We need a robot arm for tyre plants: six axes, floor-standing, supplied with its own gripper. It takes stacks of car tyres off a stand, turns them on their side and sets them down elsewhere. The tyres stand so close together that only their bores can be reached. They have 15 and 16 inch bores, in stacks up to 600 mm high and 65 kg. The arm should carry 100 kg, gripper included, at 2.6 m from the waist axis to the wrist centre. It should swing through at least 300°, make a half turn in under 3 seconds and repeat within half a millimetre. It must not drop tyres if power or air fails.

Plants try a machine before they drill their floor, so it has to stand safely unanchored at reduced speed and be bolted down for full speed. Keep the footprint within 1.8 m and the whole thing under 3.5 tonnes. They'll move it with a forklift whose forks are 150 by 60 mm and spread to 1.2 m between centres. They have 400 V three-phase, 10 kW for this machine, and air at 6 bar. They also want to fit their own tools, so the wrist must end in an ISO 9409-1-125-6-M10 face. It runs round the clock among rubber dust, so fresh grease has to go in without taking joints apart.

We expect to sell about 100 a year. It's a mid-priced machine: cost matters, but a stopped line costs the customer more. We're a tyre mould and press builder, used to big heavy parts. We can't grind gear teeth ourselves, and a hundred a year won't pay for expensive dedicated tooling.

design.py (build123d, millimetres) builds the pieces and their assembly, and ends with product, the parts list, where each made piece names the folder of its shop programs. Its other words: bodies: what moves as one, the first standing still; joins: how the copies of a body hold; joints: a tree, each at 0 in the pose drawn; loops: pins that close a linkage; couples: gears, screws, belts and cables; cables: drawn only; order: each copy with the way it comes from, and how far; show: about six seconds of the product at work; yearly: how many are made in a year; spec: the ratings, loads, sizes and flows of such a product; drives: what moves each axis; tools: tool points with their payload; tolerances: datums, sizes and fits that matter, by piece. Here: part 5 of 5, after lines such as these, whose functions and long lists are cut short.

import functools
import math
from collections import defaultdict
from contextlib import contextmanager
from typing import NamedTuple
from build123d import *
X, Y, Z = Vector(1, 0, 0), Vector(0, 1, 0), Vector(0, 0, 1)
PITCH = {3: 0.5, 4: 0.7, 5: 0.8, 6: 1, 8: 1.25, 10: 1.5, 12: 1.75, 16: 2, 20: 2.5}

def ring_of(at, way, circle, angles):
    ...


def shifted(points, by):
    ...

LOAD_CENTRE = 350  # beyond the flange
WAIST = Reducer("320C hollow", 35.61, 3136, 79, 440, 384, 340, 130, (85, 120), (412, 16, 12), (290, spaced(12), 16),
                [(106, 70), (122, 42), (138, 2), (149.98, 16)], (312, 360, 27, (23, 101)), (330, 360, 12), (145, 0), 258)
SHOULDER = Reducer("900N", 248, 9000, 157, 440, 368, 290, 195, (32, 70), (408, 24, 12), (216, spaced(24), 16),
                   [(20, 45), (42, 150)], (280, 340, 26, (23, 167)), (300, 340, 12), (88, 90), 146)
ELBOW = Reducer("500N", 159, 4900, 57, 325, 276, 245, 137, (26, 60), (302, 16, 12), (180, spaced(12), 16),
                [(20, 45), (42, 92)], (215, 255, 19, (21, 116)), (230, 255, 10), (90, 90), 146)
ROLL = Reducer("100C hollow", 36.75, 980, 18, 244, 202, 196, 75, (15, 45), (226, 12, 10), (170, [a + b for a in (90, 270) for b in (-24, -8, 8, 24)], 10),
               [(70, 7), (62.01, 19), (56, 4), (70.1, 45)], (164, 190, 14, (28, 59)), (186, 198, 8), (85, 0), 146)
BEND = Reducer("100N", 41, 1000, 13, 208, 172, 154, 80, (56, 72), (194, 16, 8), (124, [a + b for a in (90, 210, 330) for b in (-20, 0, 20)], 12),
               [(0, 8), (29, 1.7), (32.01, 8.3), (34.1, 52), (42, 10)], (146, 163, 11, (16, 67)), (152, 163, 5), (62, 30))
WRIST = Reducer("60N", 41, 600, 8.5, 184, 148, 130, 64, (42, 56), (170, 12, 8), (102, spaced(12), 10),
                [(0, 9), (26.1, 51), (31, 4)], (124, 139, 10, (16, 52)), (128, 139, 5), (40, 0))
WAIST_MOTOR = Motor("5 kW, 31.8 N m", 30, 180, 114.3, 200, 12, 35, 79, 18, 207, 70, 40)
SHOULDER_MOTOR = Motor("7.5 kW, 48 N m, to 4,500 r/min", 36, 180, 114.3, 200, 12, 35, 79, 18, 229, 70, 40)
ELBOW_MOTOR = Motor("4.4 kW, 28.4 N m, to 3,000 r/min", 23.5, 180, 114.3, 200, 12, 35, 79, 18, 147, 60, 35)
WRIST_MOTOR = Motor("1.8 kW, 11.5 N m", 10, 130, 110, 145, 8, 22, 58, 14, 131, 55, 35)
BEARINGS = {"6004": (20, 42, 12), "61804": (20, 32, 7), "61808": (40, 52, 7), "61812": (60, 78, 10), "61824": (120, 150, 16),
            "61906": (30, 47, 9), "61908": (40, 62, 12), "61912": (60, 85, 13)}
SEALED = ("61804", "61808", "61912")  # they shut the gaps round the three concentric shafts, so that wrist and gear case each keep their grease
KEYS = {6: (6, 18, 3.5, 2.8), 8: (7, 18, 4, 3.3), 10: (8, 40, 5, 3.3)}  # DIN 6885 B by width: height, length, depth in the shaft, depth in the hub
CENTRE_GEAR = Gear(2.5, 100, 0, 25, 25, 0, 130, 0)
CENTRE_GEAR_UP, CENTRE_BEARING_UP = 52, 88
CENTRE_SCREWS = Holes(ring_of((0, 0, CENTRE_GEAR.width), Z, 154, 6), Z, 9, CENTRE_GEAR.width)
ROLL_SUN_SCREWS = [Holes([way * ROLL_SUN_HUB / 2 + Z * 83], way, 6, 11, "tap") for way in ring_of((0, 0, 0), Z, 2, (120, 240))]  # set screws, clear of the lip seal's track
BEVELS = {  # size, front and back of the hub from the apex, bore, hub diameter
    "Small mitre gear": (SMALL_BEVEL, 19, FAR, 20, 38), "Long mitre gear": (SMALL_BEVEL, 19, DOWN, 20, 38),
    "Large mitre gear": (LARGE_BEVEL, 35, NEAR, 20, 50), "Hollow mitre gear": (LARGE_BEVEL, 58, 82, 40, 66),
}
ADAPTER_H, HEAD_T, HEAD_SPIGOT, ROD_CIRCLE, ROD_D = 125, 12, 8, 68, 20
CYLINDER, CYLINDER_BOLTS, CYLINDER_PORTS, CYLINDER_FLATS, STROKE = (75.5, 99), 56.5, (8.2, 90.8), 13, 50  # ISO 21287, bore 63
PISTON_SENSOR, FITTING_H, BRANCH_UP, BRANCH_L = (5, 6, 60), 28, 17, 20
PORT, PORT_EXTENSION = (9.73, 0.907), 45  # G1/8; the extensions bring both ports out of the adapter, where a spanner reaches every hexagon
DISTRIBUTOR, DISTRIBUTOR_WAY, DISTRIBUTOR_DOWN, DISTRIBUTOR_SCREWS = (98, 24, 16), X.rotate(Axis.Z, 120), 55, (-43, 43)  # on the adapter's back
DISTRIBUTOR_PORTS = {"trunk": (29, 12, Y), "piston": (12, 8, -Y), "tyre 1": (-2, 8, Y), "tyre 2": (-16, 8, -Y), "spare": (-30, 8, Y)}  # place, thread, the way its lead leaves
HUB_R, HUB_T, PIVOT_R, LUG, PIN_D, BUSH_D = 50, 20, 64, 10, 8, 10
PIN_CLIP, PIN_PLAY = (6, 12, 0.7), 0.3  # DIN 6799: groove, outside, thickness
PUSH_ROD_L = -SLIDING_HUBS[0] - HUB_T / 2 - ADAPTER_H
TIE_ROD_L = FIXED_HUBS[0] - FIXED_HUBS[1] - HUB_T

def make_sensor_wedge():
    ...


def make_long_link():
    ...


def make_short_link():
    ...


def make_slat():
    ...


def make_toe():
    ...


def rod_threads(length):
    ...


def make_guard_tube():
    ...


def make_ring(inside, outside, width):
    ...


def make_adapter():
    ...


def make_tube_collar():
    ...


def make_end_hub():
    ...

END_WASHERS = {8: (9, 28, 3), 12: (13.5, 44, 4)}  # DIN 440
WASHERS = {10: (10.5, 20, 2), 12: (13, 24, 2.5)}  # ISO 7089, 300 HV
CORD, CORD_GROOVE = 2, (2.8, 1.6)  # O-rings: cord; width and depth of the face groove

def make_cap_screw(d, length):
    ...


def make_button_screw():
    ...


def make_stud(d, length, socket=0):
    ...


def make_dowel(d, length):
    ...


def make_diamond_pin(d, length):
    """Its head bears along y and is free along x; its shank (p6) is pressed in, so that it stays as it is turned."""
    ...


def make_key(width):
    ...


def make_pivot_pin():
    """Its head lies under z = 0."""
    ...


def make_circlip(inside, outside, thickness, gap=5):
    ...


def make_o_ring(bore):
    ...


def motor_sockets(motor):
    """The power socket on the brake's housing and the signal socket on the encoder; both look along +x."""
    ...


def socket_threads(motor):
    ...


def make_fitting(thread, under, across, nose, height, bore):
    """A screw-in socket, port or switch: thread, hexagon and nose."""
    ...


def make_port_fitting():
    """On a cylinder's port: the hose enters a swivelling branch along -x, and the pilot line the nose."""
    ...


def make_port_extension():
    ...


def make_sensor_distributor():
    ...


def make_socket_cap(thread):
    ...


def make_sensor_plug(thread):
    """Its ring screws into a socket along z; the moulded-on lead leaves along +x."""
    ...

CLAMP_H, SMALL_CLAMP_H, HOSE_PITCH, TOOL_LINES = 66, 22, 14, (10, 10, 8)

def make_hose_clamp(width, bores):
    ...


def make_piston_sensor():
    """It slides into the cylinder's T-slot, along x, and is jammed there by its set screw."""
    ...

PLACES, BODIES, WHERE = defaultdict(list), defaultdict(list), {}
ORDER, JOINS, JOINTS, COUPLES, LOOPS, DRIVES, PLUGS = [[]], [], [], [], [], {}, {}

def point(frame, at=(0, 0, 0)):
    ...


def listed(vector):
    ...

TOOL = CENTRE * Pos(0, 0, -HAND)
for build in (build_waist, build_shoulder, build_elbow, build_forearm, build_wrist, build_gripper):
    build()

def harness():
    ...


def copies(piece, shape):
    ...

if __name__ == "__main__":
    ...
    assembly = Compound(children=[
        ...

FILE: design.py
        *copies("Tube collar", make_tube_collar()),  # Tube collar
        *copies("Guard tube", make_guard_tube()),  # Guard tube
        *copies("End hub", make_end_hub()),  # End hub
        *copies("Adapter", make_adapter()),  # Adapter
        *copies("Port extension", make_port_extension()),  # Port extension
        *copies("Push-in fitting", make_port_fitting()),  # Push-in fitting
        *copies("Check valve", make_port_fitting()),  # Check valve
        *copies("Hose holder", make_hose_clamp(16, TOOL_LINES)),  # Hose holder
        *copies("Piston sensor", make_piston_sensor()),  # Piston sensor
        *copies("Sensor wedge", make_sensor_wedge()),  # Sensor wedge
        *copies("Tyre sensor", make_fitting(18, 65, 24, 17, 40, 0)),  # Tyre sensor

        *copies("Sensor distributor", make_sensor_distributor()),  # Sensor distributor
        *copies("Sensor plug M8", make_sensor_plug(8)),  # Sensor plug M8
        *copies("Sensor plug M12", make_sensor_plug(12)),  # Sensor plug M12
        *copies("Socket cap", make_socket_cap(8)),  # Socket cap
        *copies("Short link", make_short_link()),  # Short link
        *copies("Long link", make_long_link()),  # Long link
        *copies("Slat", make_slat()),  # Slat
        *copies("Toe", make_toe()),  # Toe
        *copies("Pivot bush", make_ring(PIN_D + 0.05, BUSH_D, LUG)),  # Pivot bush
        *copies("Pivot pin", make_pivot_pin()),  # Pivot pin
        *copies("Pin clip", make_circlip(*PIN_CLIP, 5.3)),  # Pin clip
        *copies("Button screw M8x16", make_button_screw()),  # Button screw M8x16
        *copies("Dowel 8x22", make_dowel(8, 22)),  # Dowel 8x22
        *copies("Diamond pin 8x22", make_diamond_pin(8, 22)),  # Diamond pin 8x22
        *copies("Diamond pin 10x20", make_diamond_pin(10, 20)),  # Diamond pin 10x20
        *copies("Dowel 16x50", make_dowel(16, 50)),  # Dowel 16x50
        *copies("End washer M8", make_ring(*END_WASHERS[8])),  # End washer M8
        *copies("End washer M12", make_ring(*END_WASHERS[12])),  # End washer M12
        *copies("Washer M10", make_ring(*WASHERS[10])),  # Washer M10
        *copies("Washer M12", make_ring(*WASHERS[12])),  # Washer M12
        *copies("Key 6", make_key(6)),  # Key 6
        *copies("Key 8", make_key(8)),  # Key 8
        *copies("Key 10", make_key(10)),  # Key 10
        *copies("O-ring 52", make_o_ring(52)),  # O-ring 52
        *copies("O-ring 120", make_o_ring(120)),  # O-ring 120
        *copies("O-ring 122", make_o_ring(122)),  # O-ring 122
        *copies("O-ring 146", make_o_ring(146)),  # O-ring 146
        *copies("O-ring 152", make_o_ring(152)),  # O-ring 152
        *copies("O-ring 176", make_o_ring(176)),  # O-ring 176
        *copies("O-ring 188", make_o_ring(188)),  # O-ring 188
        *copies("O-ring 206", make_o_ring(206)),  # O-ring 206
        *copies("O-ring 237", make_o_ring(237)),  # O-ring 237
        *copies("O-ring 258", make_o_ring(258)),  # O-ring 258
        *copies("O-ring 280", make_o_ring(280)),  # O-ring 280
        *copies("O-ring 282", make_o_ring(282)),  # O-ring 282
        *copies("O-ring 332", make_o_ring(332)),  # O-ring 332
        *copies("O-ring 372", make_o_ring(372)),  # O-ring 372
        *copies("O-ring 388", make_o_ring(388)),  # O-ring 388
        *copies("Screw M3x12", make_cap_screw(3, 12)),  # Screw M3x12
        *copies("Screw M4x8", make_cap_screw(4, 8)),  # Screw M4x8
        *copies("Screw M4x25", make_cap_screw(4, 25)),  # Screw M4x25
        *copies("Screw M5x12", make_cap_screw(5, 12)),  # Screw M5x12
        *copies("Screw M5x20", make_cap_screw(5, 20)),  # Screw M5x20
        *copies("Screw M6x12", make_cap_screw(6, 12)),  # Screw M6x12
        *copies("Screw M6x16", make_cap_screw(6, 16)),  # Screw M6x16
        *copies("Screw M6x20", make_cap_screw(6, 20)),  # Screw M6x20
        *copies("Screw M6x25", make_cap_screw(6, 25)),  # Screw M6x25
        *copies("Screw M6x35", make_cap_screw(6, 35)),  # Screw M6x35
        *copies("Screw M6x40", make_cap_screw(6, 40)),  # Screw M6x40
        *copies("Screw M6x80", make_cap_screw(6, 80)),  # Screw M6x80
        *copies("Screw M8x16", make_cap_screw(8, 16)),  # Screw M8x16
        *copies("Screw M8x25", make_cap_screw(8, 25)),  # Screw M8x25
        *copies("Screw M8x30", make_cap_screw(8, 30)),  # Screw M8x30
        *copies("Screw M8x35", make_cap_screw(8, 35)),  # Screw M8x35
        *copies("Screw M8x50", make_cap_screw(8, 50)),  # Screw M8x50
        *copies("Screw M8x70", make_cap_screw(8, 70)),  # Screw M8x70
        *copies("Screw M8x80", make_cap_screw(8, 80)),  # Screw M8x80
        *copies("Screw M10x30", make_cap_screw(10, 30)),  # Screw M10x30
        *copies("Screw M10x40", make_cap_screw(10, 40)),  # Screw M10x40
        *copies("Screw M10x45", make_cap_screw(10, 45)),  # Screw M10x45
        *copies("Screw M10x50", make_cap_screw(10, 50)),  # Screw M10x50
        *copies("Screw M10x150", make_cap_screw(10, 150)),  # Screw M10x150
        *copies("Screw M12x25", make_cap_screw(12, 25)),  # Screw M12x25
        *copies("Screw M12x35", make_cap_screw(12, 35)),  # Screw M12x35
        *copies("Screw M12x40", make_cap_screw(12, 40)),  # Screw M12x40
        *copies("Screw M12x50", make_cap_screw(12, 50)),  # Screw M12x50
        *copies("Screw M12x55", make_cap_screw(12, 55)),  # Screw M12x55
        *copies("Screw M12x60", make_cap_screw(12, 60)),  # Screw M12x60
        *copies("Screw M12x90", make_cap_screw(12, 90)),  # Screw M12x90
        *copies("Screw M16x30", make_cap_screw(16, 30)),  # Screw M16x30
        *copies("Screw M16x55", make_cap_screw(16, 55)),  # Screw M16x55
        *copies("Screw M20x50", make_cap_screw(20, 50)),  # Screw M20x50
        *copies("Screw M20x60", make_cap_screw(20, 60)),  # Screw M20x60
        *copies("Set screw M3x5", make_stud(3, 5, 1.5)),  # Set screw M3x5
        *copies("Set screw M6x6", make_stud(6, 6, 3)),  # Set screw M6x6
        *copies("Set screw M6x10", make_stud(6, 10, 3)),  # Set screw M6x10
        *copies("Set screw M10x25", make_stud(10, 25, 5)),  # Set screw M10x25
        *copies("Set screw M16x20", make_stud(16, 20, 8)),  # Set screw M16x20
        *copies("Stud M10x30", make_stud(10, 30)),  # Stud M10x30
        *copies("Stud M10x50", make_stud(10, 50)),  # Stud M10x50
    ])

PAINT, DARK, BLACK = "#8c8f93 gloss paint", "blackened steel", "#26272a paint"
# The aluminium castings come from the foundry solution-treated and aged (T6), and are machined after that.
IRON, CAST_ALLOY, ALLOY, SHEET, BAR, TOUGH, GEAR_STEEL = "ductile iron", "aluminium A356", "aluminium 6061-T6", "mild steel S235", "steel C45", "alloy steel 42CrMo4", "case-hardening steel 16MnCr5"
MADE = {
    (IRON, PAINT): ["Base", "Turret", "Upper arm"],
    (CAST_ALLOY, PAINT): ["Elbow housing", "Forearm", "Wrist housing", "Hand", "Bend cover", "Side cover"],
    (SHEET, "#a4a6a9 paint"): ["Ballast plate", "Fork pocket"],
    (SHEET, "#c4c6c9 paint"): ["Connector plate", "Front plate", "Harness guard"],
    (SHEET, PAINT): ["Arm lid", "Shoulder lid"],
    (ALLOY, PAINT): ["Motor plate"],
    (BAR, "bright steel"): ["Cable tube", "Cartridge", "Cartridge spacer", "Bevel spacer", "Mitre spacer", "Wheel spacer", "Idler stud"],
    (SHEET, "bright steel"): ["Bearing retainer"],
    ("structural steel S355", DARK): ["Stop post", "Stop block"],
    ("hardened shaft steel", "ground steel"): ["Guide rod", "Push rod", "Tie rod"],
    (TOUGH, "bright steel"): ["Roll shaft", "Bend shaft", "Flange shaft", "Bevel shaft"],
    (TOUGH, DARK): ["Tool flange"],
    (GEAR_STEEL, "bright steel"): ["Waist pinion", "Centre gear", "Roll pinion", "Roll wheel", "Bend pinion", "Bend wheel", "Flange pinion", "Flange wheel", "Cross pinion", "Bend idler", "Bend gear", "Flange idler", "Flange gear"],
    (ALLOY, "aluminium"): ["Adapter", "Head plate", "Long link", "Short link", "Toe", "Tube collar", "Guard tube", "Sensor wedge"],
    (ALLOY, "black anodised aluminium"): ["Sliding hub", "Middle hub", "End hub"],
    ("aluminium 6063-T6", "aluminium"): ["Slat"],
    ("FR4", "green"): ["Battery board"],
}


def bought(name, material, finish, grams, threads=(), **more):
    return {"bought": name, "material": material, "finish": finish, "grams": round(grams, 1), **({"threads": list(threads)} if threads else {}), **more}


def thread(d, pitch, start, end, male=False):
    return {"male": male, "d": d, "pitch": pitch, "from": listed(start), "to": listed(end)}


def threads_in(points, way, d, depth):
    return [thread(d, PITCH[d], p, Vector(p) - way * depth) for p in points]


def bought_pieces():
    standards = {"Screw": "ISO4762", "Button screw": "ISO7380", "Set screw": "ISO4026", "Stud": "ROD", "Dowel": "ISO2338", "Nut": "ISO4032", "Washer": "ISO7089"}
    pieces = {}
    for name in PLACES:
        kind, _, size = name.rpartition(" ")
        if kind in standards:
            pieces[name] = {"bought": f"{standards[kind]} {size}", "finish": "bright steel" if kind == "Dowel" else DARK}
        elif kind == "O-ring":
            pieces[name] = {"bought": f"ORING {size}x{CORD}", "material": "rubber NBR"}
    for size, (bore, od, width) in BEARINGS.items():
        for ring, share in (("inner", 0.35), ("outer", 0.65)):
            pieces[f"Bearing {size} {ring} ring"] = bought(f"deep groove ball bearing {size} C3, {'sealed' if size in SEALED else 'open'}, {bore} x {od} x {width}", "bearing steel", "ground steel", share * 0.0043 * (od ** 2 - bore ** 2) * width)
    suns = {"Waist": {"Waist": 4.4}, "Shoulder": {"Shoulder": 2}, "Elbow": {"Elbow": 1.8}, "Roll": {"Roll": 1.2}, "Bend": {"Bend": 0.65}, "Wrist": {"Flange": 0.5}}
    for name, unit in zip(suns, (WAIST, SHOULDER, ELBOW, ROLL, BEND, WRIST)):
        label, (circle, angles, d) = f"cycloidal reducer size {unit.size}, {unit.ratio:g} to 1, {unit.rated} N m, with radial lip seal", unit.out_bolts
        holes = ring_of((0, 0, 0), -Z, circle, angles)
        pieces[f"{name} reducer case"] = bought(label, "hardened steel", DARK, 300 * unit.kg)
        pieces[f"{name} reducer carrier"] = bought(label, "hardened steel", DARK, 640 * unit.kg, () if unit is BEND else threads_in(holes, -Z, d, 2 * d))
        pieces[f"{name} reducer main bearing"] = bought(label, "bearing steel", "ground steel", 30 * unit.kg)
        pieces[f"{name} reducer seal"] = bought(label, "rubber NBR", "black rubber", 3 * unit.kg)
        for sun, kg in suns[name].items():
            flange = threads_in(shifted(CENTRE_SCREWS.at, Z * (WAIST.flange[1] + CENTRE_GEAR_UP - CENTRE_GEAR.width)), Z, 8, 14)
            hub = [t for holes in ROLL_SUN_SCREWS for t in threads_in(*holes[:4])]
            pieces[f"{sun} reducer sun"] = bought(label, "hardened steel", "ground steel", 1000 * kg, flange if unit is WAIST else hub if unit is ROLL else ())
    for name, unit in (("Waist", WAIST_MOTOR), ("Shoulder", SHOULDER_MOTOR), ("Elbow", ELBOW_MOTOR), ("Wrist", WRIST_MOTOR)):
        label, (power, signal) = f"AC servo motor 400 V {unit.label}, with shaft seal, 24 V holding brake and absolute encoder", motor_sockets(unit)
        pieces[f"{name} motor stator"] = bought(label, "steel", BLACK, 560 * unit.kg)
        pieces[f"{name} motor rotor"] = bought(label, "steel", "ground steel", 280 * unit.kg, threads_in([(0, 0, -unit.reach)], -Z, unit.screw, 26))
        pieces[f"{name} motor brake"] = bought(label, "steel", BLACK, 140 * unit.kg, [thread(socket_threads(unit)[0], 1 if unit is WRIST_MOTOR else 1.5, power, power + X * 12, True)])
        pieces[f"{name} motor encoder"] = bought(label, "aluminium", "#45474b paint", 20 * unit.kg, [thread(17, 1, signal, signal + X * 12, True)])
    for name, ((module, teeth, _), front, back, bore, _) in BEVELS.items():
        pieces[name] = bought(f"hardened and ground Zerol mitre gear, module {module}, {teeth} teeth, keyed bore {bore}, mounting distance {back}", "hardened steel", "ground steel", 720 if module > 2.5 else 8 * (back - front))

    def stub(d, pitch, length):
        return [thread(d, pitch, (0, 0, 0), (0, 0, -length), True)]

    ports = [thread(*PORT, (CYLINDER[0] / 2, 0, z), (CYLINDER[0] / 2 - 7.5, 0, z)) for z in CYLINDER_PORTS]
    cylinder = "short-stroke air cylinder ISO 21287, bore 63, stroke 50, rod tapped M10, 10 bar"
    return pieces | {
        **{f"Key {width}": bought(f"parallel key DIN6885 B {width} x {height} x {length}, steel C45", BAR, "bright steel", 0.00785 * width * height * length) for width, (height, length, *_) in KEYS.items()},
        "Diamond pin 8x22": bought("diamond locating pin 8 x 22, shank p6, relieved head 7.95", "hardened steel", "bright steel", 6.5),
        "Diamond pin 10x20": bought("diamond locating pin 10 x 20, shank p6, relieved head 9.95", "hardened steel", "bright steel", 9.3),
        "End washer M8": bought("large washer DIN 440 M8, 9 x 28 x 3", "steel", "zinc steel", 13),
        "End washer M12": bought("large washer DIN 440 M12, 13.5 x 44 x 4", "steel", "zinc steel", 43),
        "Shaft circlip 20": bought("shaft circlip DIN 471 20 x 1.2, groove 19 x 1.3", "spring steel", DARK, 1.3, flexible=True),
        "Shaft circlip 30": bought("shaft circlip DIN 471 30 x 1.5, groove 28.6 x 1.6", "spring steel", DARK, 3.3, flexible=True),
        "Shaft circlip 40": bought("shaft circlip DIN 471 40 x 1.75, groove 37.5 x 1.85", "spring steel", DARK, 6, flexible=True),
        "Shaft circlip 60": bought("shaft circlip DIN 471 60 x 2, groove 57 x 2.15", "spring steel", DARK, 13, flexible=True),
        "Bore snap ring 32": bought("bore circlip, flat wire type SB 32 x 1.5, groove 33.2 x 1.6", "spring steel", DARK, 2.5, flexible=True),
        "Bore circlip 42": bought("bore circlip DIN 472 42 x 1.75, groove 44.5 x 1.85", "spring steel", DARK, 5.4, flexible=True),
        "Bore circlip 62": bought("bore circlip DIN 472 62 x 2, groove 65 x 2.15", "spring steel", DARK, 11.2, flexible=True),
        "Lip seal 100": bought("rotary shaft seal 100 x 120 x 12, type A, nbr", "rubber NBR", "black rubber", 90),
        "Lip seal 80": bought("radial lip seal 80 x 100 x 10, NBR", "rubber NBR", "black rubber", 60),
        "Sealing plug": bought("expanding sealing plug 9 x 10", "steel", "zinc steel", 4),
        "Lip seal 60": bought("radial lip seal 60 x 78 x 8, NBR", "rubber NBR", "black rubber", 39),
        "Grease plug": bought("screw plug DIN908 M10x1, steel, hexagon socket 5", SHEET, "zinc steel", 7.3, stub(10, 1, 8)),
        "Stop buffer": bought("polyurethane buffer sleeve 41 x 52 x 40, 90 Shore A", "TPU", "black rubber", 35),
        "Shoulder stop pad": bought("polyurethane buffer pad 50 x 40 x 60, 90 Shore A", "TPU", "black rubber", 145),
        "Elbow stop pad": bought("polyurethane buffer pad 50 x 40 x 35, 90 Shore A", "TPU", "black rubber", 85),
        "Power plug M40": bought("angled servo power plug M40, 630 V 70 A, with brake pins, keyed", "zinc", "nickel", 380, [thread(40, 1.5, (0, 0, 0), (0, 0, 13))]),
        "Power plug M23": bought("angled servo power plug M23, 630 V 30 A, with brake pins, keyed", "zinc", "nickel", 120, [thread(23, 1, (0, 0, 0), (0, 0, 13))]),
        "Encoder plug M17": bought("angled encoder plug M17, 12 pins, keyed", "zinc", "nickel", 70, [thread(17, 1, (0, 0, 0), (0, 0, 13))]),
        "Power socket": bought("heavy connector 24 B, bulkhead housing with modular insert, 690 V 70 A", "aluminium", "grey paint", 380),
        "Signal socket": bought("heavy connector 24 B, bulkhead housing with 108 pins, 250 V 10 A", "aluminium", "grey paint", 340),
        "Tool socket": bought("tool signal socket, 8 pins, bulkhead thread M16 x 1.5, 30 V 2 A", "brass", "black plastic", 25, stub(16, 1.5, 10)),
        "Air port": bought("bulkhead air fitting M16 x 1.5, 10 bar", "brass", "nickel", 30, stub(16, 1.5, 10)),
        "Air inlet": bought("air tee with coupling plug and hose tail, stud M16 x 1.5, 10 bar", "brass", "nickel", 150, stub(16, 1.5, 10)),
        "Port extension": bought("hexagon extension G1/8 male to female, 51 long, with sealing ring", "brass", "nickel", 52, stub(*PORT, 6) + [thread(*PORT, Z * PORT_EXTENSION, Z * (PORT_EXTENSION - 7.5))]),
        "Push-in fitting": bought("swivelling push-in tee G1/8 for 10 mm hose and 4 mm pilot line", "brass", "nickel", 55, stub(*PORT, 6)),
        "Check valve": bought("pilot-operated non-return valve G1/8 for 10 mm hose and 4 mm pilot line, 10 bar", "brass", "nickel", 60, stub(*PORT, 6)),
        "Piston sensor": bought("magnetic position transmitter for a cylinder's T-slot, range 50, 24 V 25 mA", "aluminium", "black plastic", 5, threads_in([Z * PISTON_SENSOR[0]], Z, 3, PISTON_SENSOR[0])),
        "Pivot bush": bought("wrapped steel and PTFE plain bush ISO 3547, 8 x 10 x 10", "steel", "bronze", 2),
        "Pivot pin": bought("hardened hinge pin with head and clip groove, 8 m6 x 22", "hardened steel", DARK, 11.5),
        "Pin clip": {"bought": "DIN6799 6", "finish": DARK, "flexible": True},
        "Tyre sensor": bought("photoelectric sensor M18, diffuse with background suppression, range 800, 24 V 30 mA", "brass", "black plastic", 60, stub(18, 1, 65)),
        "Sensor distributor": bought("passive distributor box, four M8 sockets to one M12 socket of 8 pins, 24 V 2 A, IP67", "PA6", "black plastic", 60,
                                     [thread(d, 1, (x, 0, DISTRIBUTOR[2]), (x, 0, DISTRIBUTOR[2] - 8)) for x, d, _ in DISTRIBUTOR_PORTS.values()]),
        "Sensor plug M8": bought("angled plug M8, 3 pins, keyed, 30 V 2 A", "PA6", "black plastic", 6, stub(8, 1, 6)),
        "Sensor plug M12": bought("angled plug M12, 8 pins, keyed, 30 V 2 A", "PA6", "black plastic", 14, stub(12, 1, 6)),
        "Socket cap": bought("blanking cap for an M8 socket", "PA6", "black plastic", 1, stub(8, 1, 6)),
        "Cable gland": bought("cable gland M25 x 1.5 for 11 to 17 mm", "PA6", "black plastic", 20, stub(25, 1.5, 9)),
        "Lock washer": bought("serrated lock washer DIN 6798 A 6.4", "spring steel", "zinc steel", 0.3),
        "Earth lug": bought("earth ring terminal for M6, 6 mm2", "copper", "tin", 2),
        "Board spacer": bought("nylon spacer sleeve 3.2 x 6 x 7", "PA6", "white plastic", 0.2),
        "Guide bush": bought("sintered bush 20 x 24 x 20", "sintered bronze", "bronze", 19),
        "Conduit clamp": bought("twin pipe clamp for 50 and 24 mm", "PA6", "black plastic", 210),
        "Hose clamp": bought("triple hose clamp, sliding type, for 10, 10 and 8 mm", "PA6", "black plastic", 45),
        "Hose holder": bought("triple hose clamp for 10, 10 and 8 mm", "PA6", "black plastic", 24),
        "Cable frame": bought("split cable entry frame with six strain-relief grommets", "PA6", "black plastic", 270),
        "Cable collar": bought("split cable entry hood with five strain-relief grommets", "PA6", "black plastic", 160),
        "Tube liner": bought("bell-mouth end bush for tube of 88 bore", "PA6", "black plastic", 45),
        "Frame spacer": bought("steel spacer sleeve 6.4 x 12 x 55", "steel", "zinc steel", 35),
        "Conduit holder": bought("flanged conduit grommet for 50 mm", "PA6", "black plastic", 110),
        "Junction box": bought("die-cast cable breakout box 110 x 130 x 72 with split glands, IP65", "aluminium", BLACK, 900),
        "Gripper valve": bought("5/2 solenoid valve with spring return, on a sub-base with non-return valve and exhaust throttles, 24 V 2 W, 10 bar", "aluminium", BLACK, 420),
        "Air cylinder body": bought(cylinder, "aluminium", "aluminium", 950, threads_in(ring_of((0, 0, 0), Z, CYLINDER_BOLTS * math.sqrt(2), 4), -Z, 8, 16) + ports),
        "Air cylinder rod": bought(cylinder, "stainless steel", "stainless steel", 140, threads_in([(0, 0, -HEAD_SPIGOT)], -Z, 10, 16)),
    }


PLANNED = {name: {"threads": [t for holes in rod_threads(length) for t in threads_in(*holes[:4])]} for name, length in (("Push rod", PUSH_ROD_L), ("Tie rod", TIE_ROD_L))}
product = {
    "name": "Six-axis tyre-handling robot",
    "yearly": 100,
    "pieces": {name: {"folder": name.lower().replace(" ", "_"), "material": material, "finish": finish} | PLANNED.get(name, {}) for (material, finish), names in MADE.items() for name in names} | bought_pieces(),
    "bodies": dict(BODIES),
    # Inner rings, dowels, bushes, lip seals and sealing plugs are drawn at their nominal size; their own oversize or undersize gives the press
    # Screws are class 12.9 and go in with sealing threadlocker; the motor plate and the wrist's covers lie on flange sealant
    "joins": JOINS,
    # The plate's pin holes are drilled and reamed through those of the base, once this is screwed down
    "tolerances": {"together": [["Ballast plate", "Base"]]},
    # The ranges are the controller's; the stops of axes 1 to 3 lie 1 to 2.5 degrees beyond them.
    # The gripper's hoses have slack for the whole range of roll or of flange; with the gripper on, the controller keeps the sum of the two within 400 degrees.
    "joints": JOINTS,
    "loops": LOOPS,
    "couples": COUPLES,
    # Each rating is the lesser of the reducer's and of motor torque x ratio x 0.85; the grip's are the cylinder's pull and push at 6 bar.
    # There is no balancer, so shoulder and elbow are sized to hold the load level at full stretch: it asks 8,070 and 2,990 N m, 80 and 78 % of their motors' torque.
    # Their peaks are the servo drives' current limits. At full speed their motors run at 4,050 and 2,915 r/min.
    # Until the plate is anchored, the controller holds the waist to its rated torque, for its peak could twist the plate on the floor.
    "drives": [{"joint": joint, "by": DRIVES[joint], "rated": rated, "peak": peak, "speed": speed, "brake": True, **({"with": other} if other else {})} for joint, rated, peak, speed, other in (
        ("waist", 3136, 7840, 110, None), ("shoulder", 9000, 17500, 98, None), ("elbow", 3830, 7640, 110, None),
        ("roll", 980, 2450, 160, None), ("bend", 1000, 2500, 160, "roll"), ("flange", 600, 1500, 240, "bend"))]
    + [{"joint": "grip", "by": ["Air cylinder body-1", "Air cylinder rod-1"], "rated": 1750, "peak": 1870, "speed": 100}],
    # The rating is 100 kg: the gripper, and 74 kg of tyres at the slats' middle, 810 from axis 5.
    # Here the 100 kg count on top of the gripper, at the point where they have the tyres' moment
    "tools": [{"on": "Tool flange-1", "at": listed(point(TOOL, -Z * LOAD_CENTRE)), "payload_kg": 100}],
    # Rails, all from the cabinet, which fuses them and whose two-channel stop circuit cuts the drives and drops the brakes:
    #   400 V three-phase, one servo drive a motor: power socket (70 A) to waist (17 A, 42 A peak, 4 mm2) and shoulder (32 A, 56 A peak, 6 mm2) by their own cables,
    #   and through the conduit and the junction box to the elbow (14 A, 28 A peak, 2.5 mm2) and the three wrist motors (6 A, 16 A peak, 1.5 mm2).
    #   24 V 6 A, brake outputs: one pair in each motor's power cable.
    #   5 V 1.5 A, encoder inputs: signal socket to the six encoders and thermistors; the battery board gives them 3.3 V, limited to 35 mA, when the cabinet is off.
    #   24 V 2 A, input and output board: from the junction box one cable each to the gripper valve, the spare tool socket and the gripper's distributor,
    #   where the two tyre sensors and the piston sensor each have a socket, with supply and an input of their own.
    #   Earth: power socket to the stud on the connector plate and, with slack to take the plate off, to the screw in the base; a core in each motor's cable, and junction box to the screw on the elbow housing.
    #   Air, 6 bar: inlet tee, hose, junction box, valve, cylinder. With its coil off the valve spreads the slats, so a stop drops nothing;
    #   the check valve on the cylinder keeps them spread if a hose fails, and opens only under pressure from the closing line.
    "cables": harness(),
    "order": ORDER[0],
    "show": [
        {"move": {"shoulder": 9, "elbow": 19, "bend": -28}, "seconds": 1.2},
        {"move": {"grip": STROKE}, "seconds": 0.6},
        {"move": {"shoulder": -10, "elbow": 0, "bend": 10}, "seconds": 1},
        {"move": {"waist": 100, "roll": 60, "bend": -60, "flange": 180}, "seconds": 1.6},
        {"move": {"shoulder": 15, "elbow": 15, "roll": 0, "bend": -120}, "seconds": 1.2},
        {"move": {"grip": 0}, "seconds": 0.6},
        {"move": {"waist": 0, "shoulder": 0, "elbow": 0, "bend": 0, "flange": 0}, "seconds": 1.8},
    ],
    "spec": {"grams": 3_045_000, "volts": 400, "watts": 10_000},
}
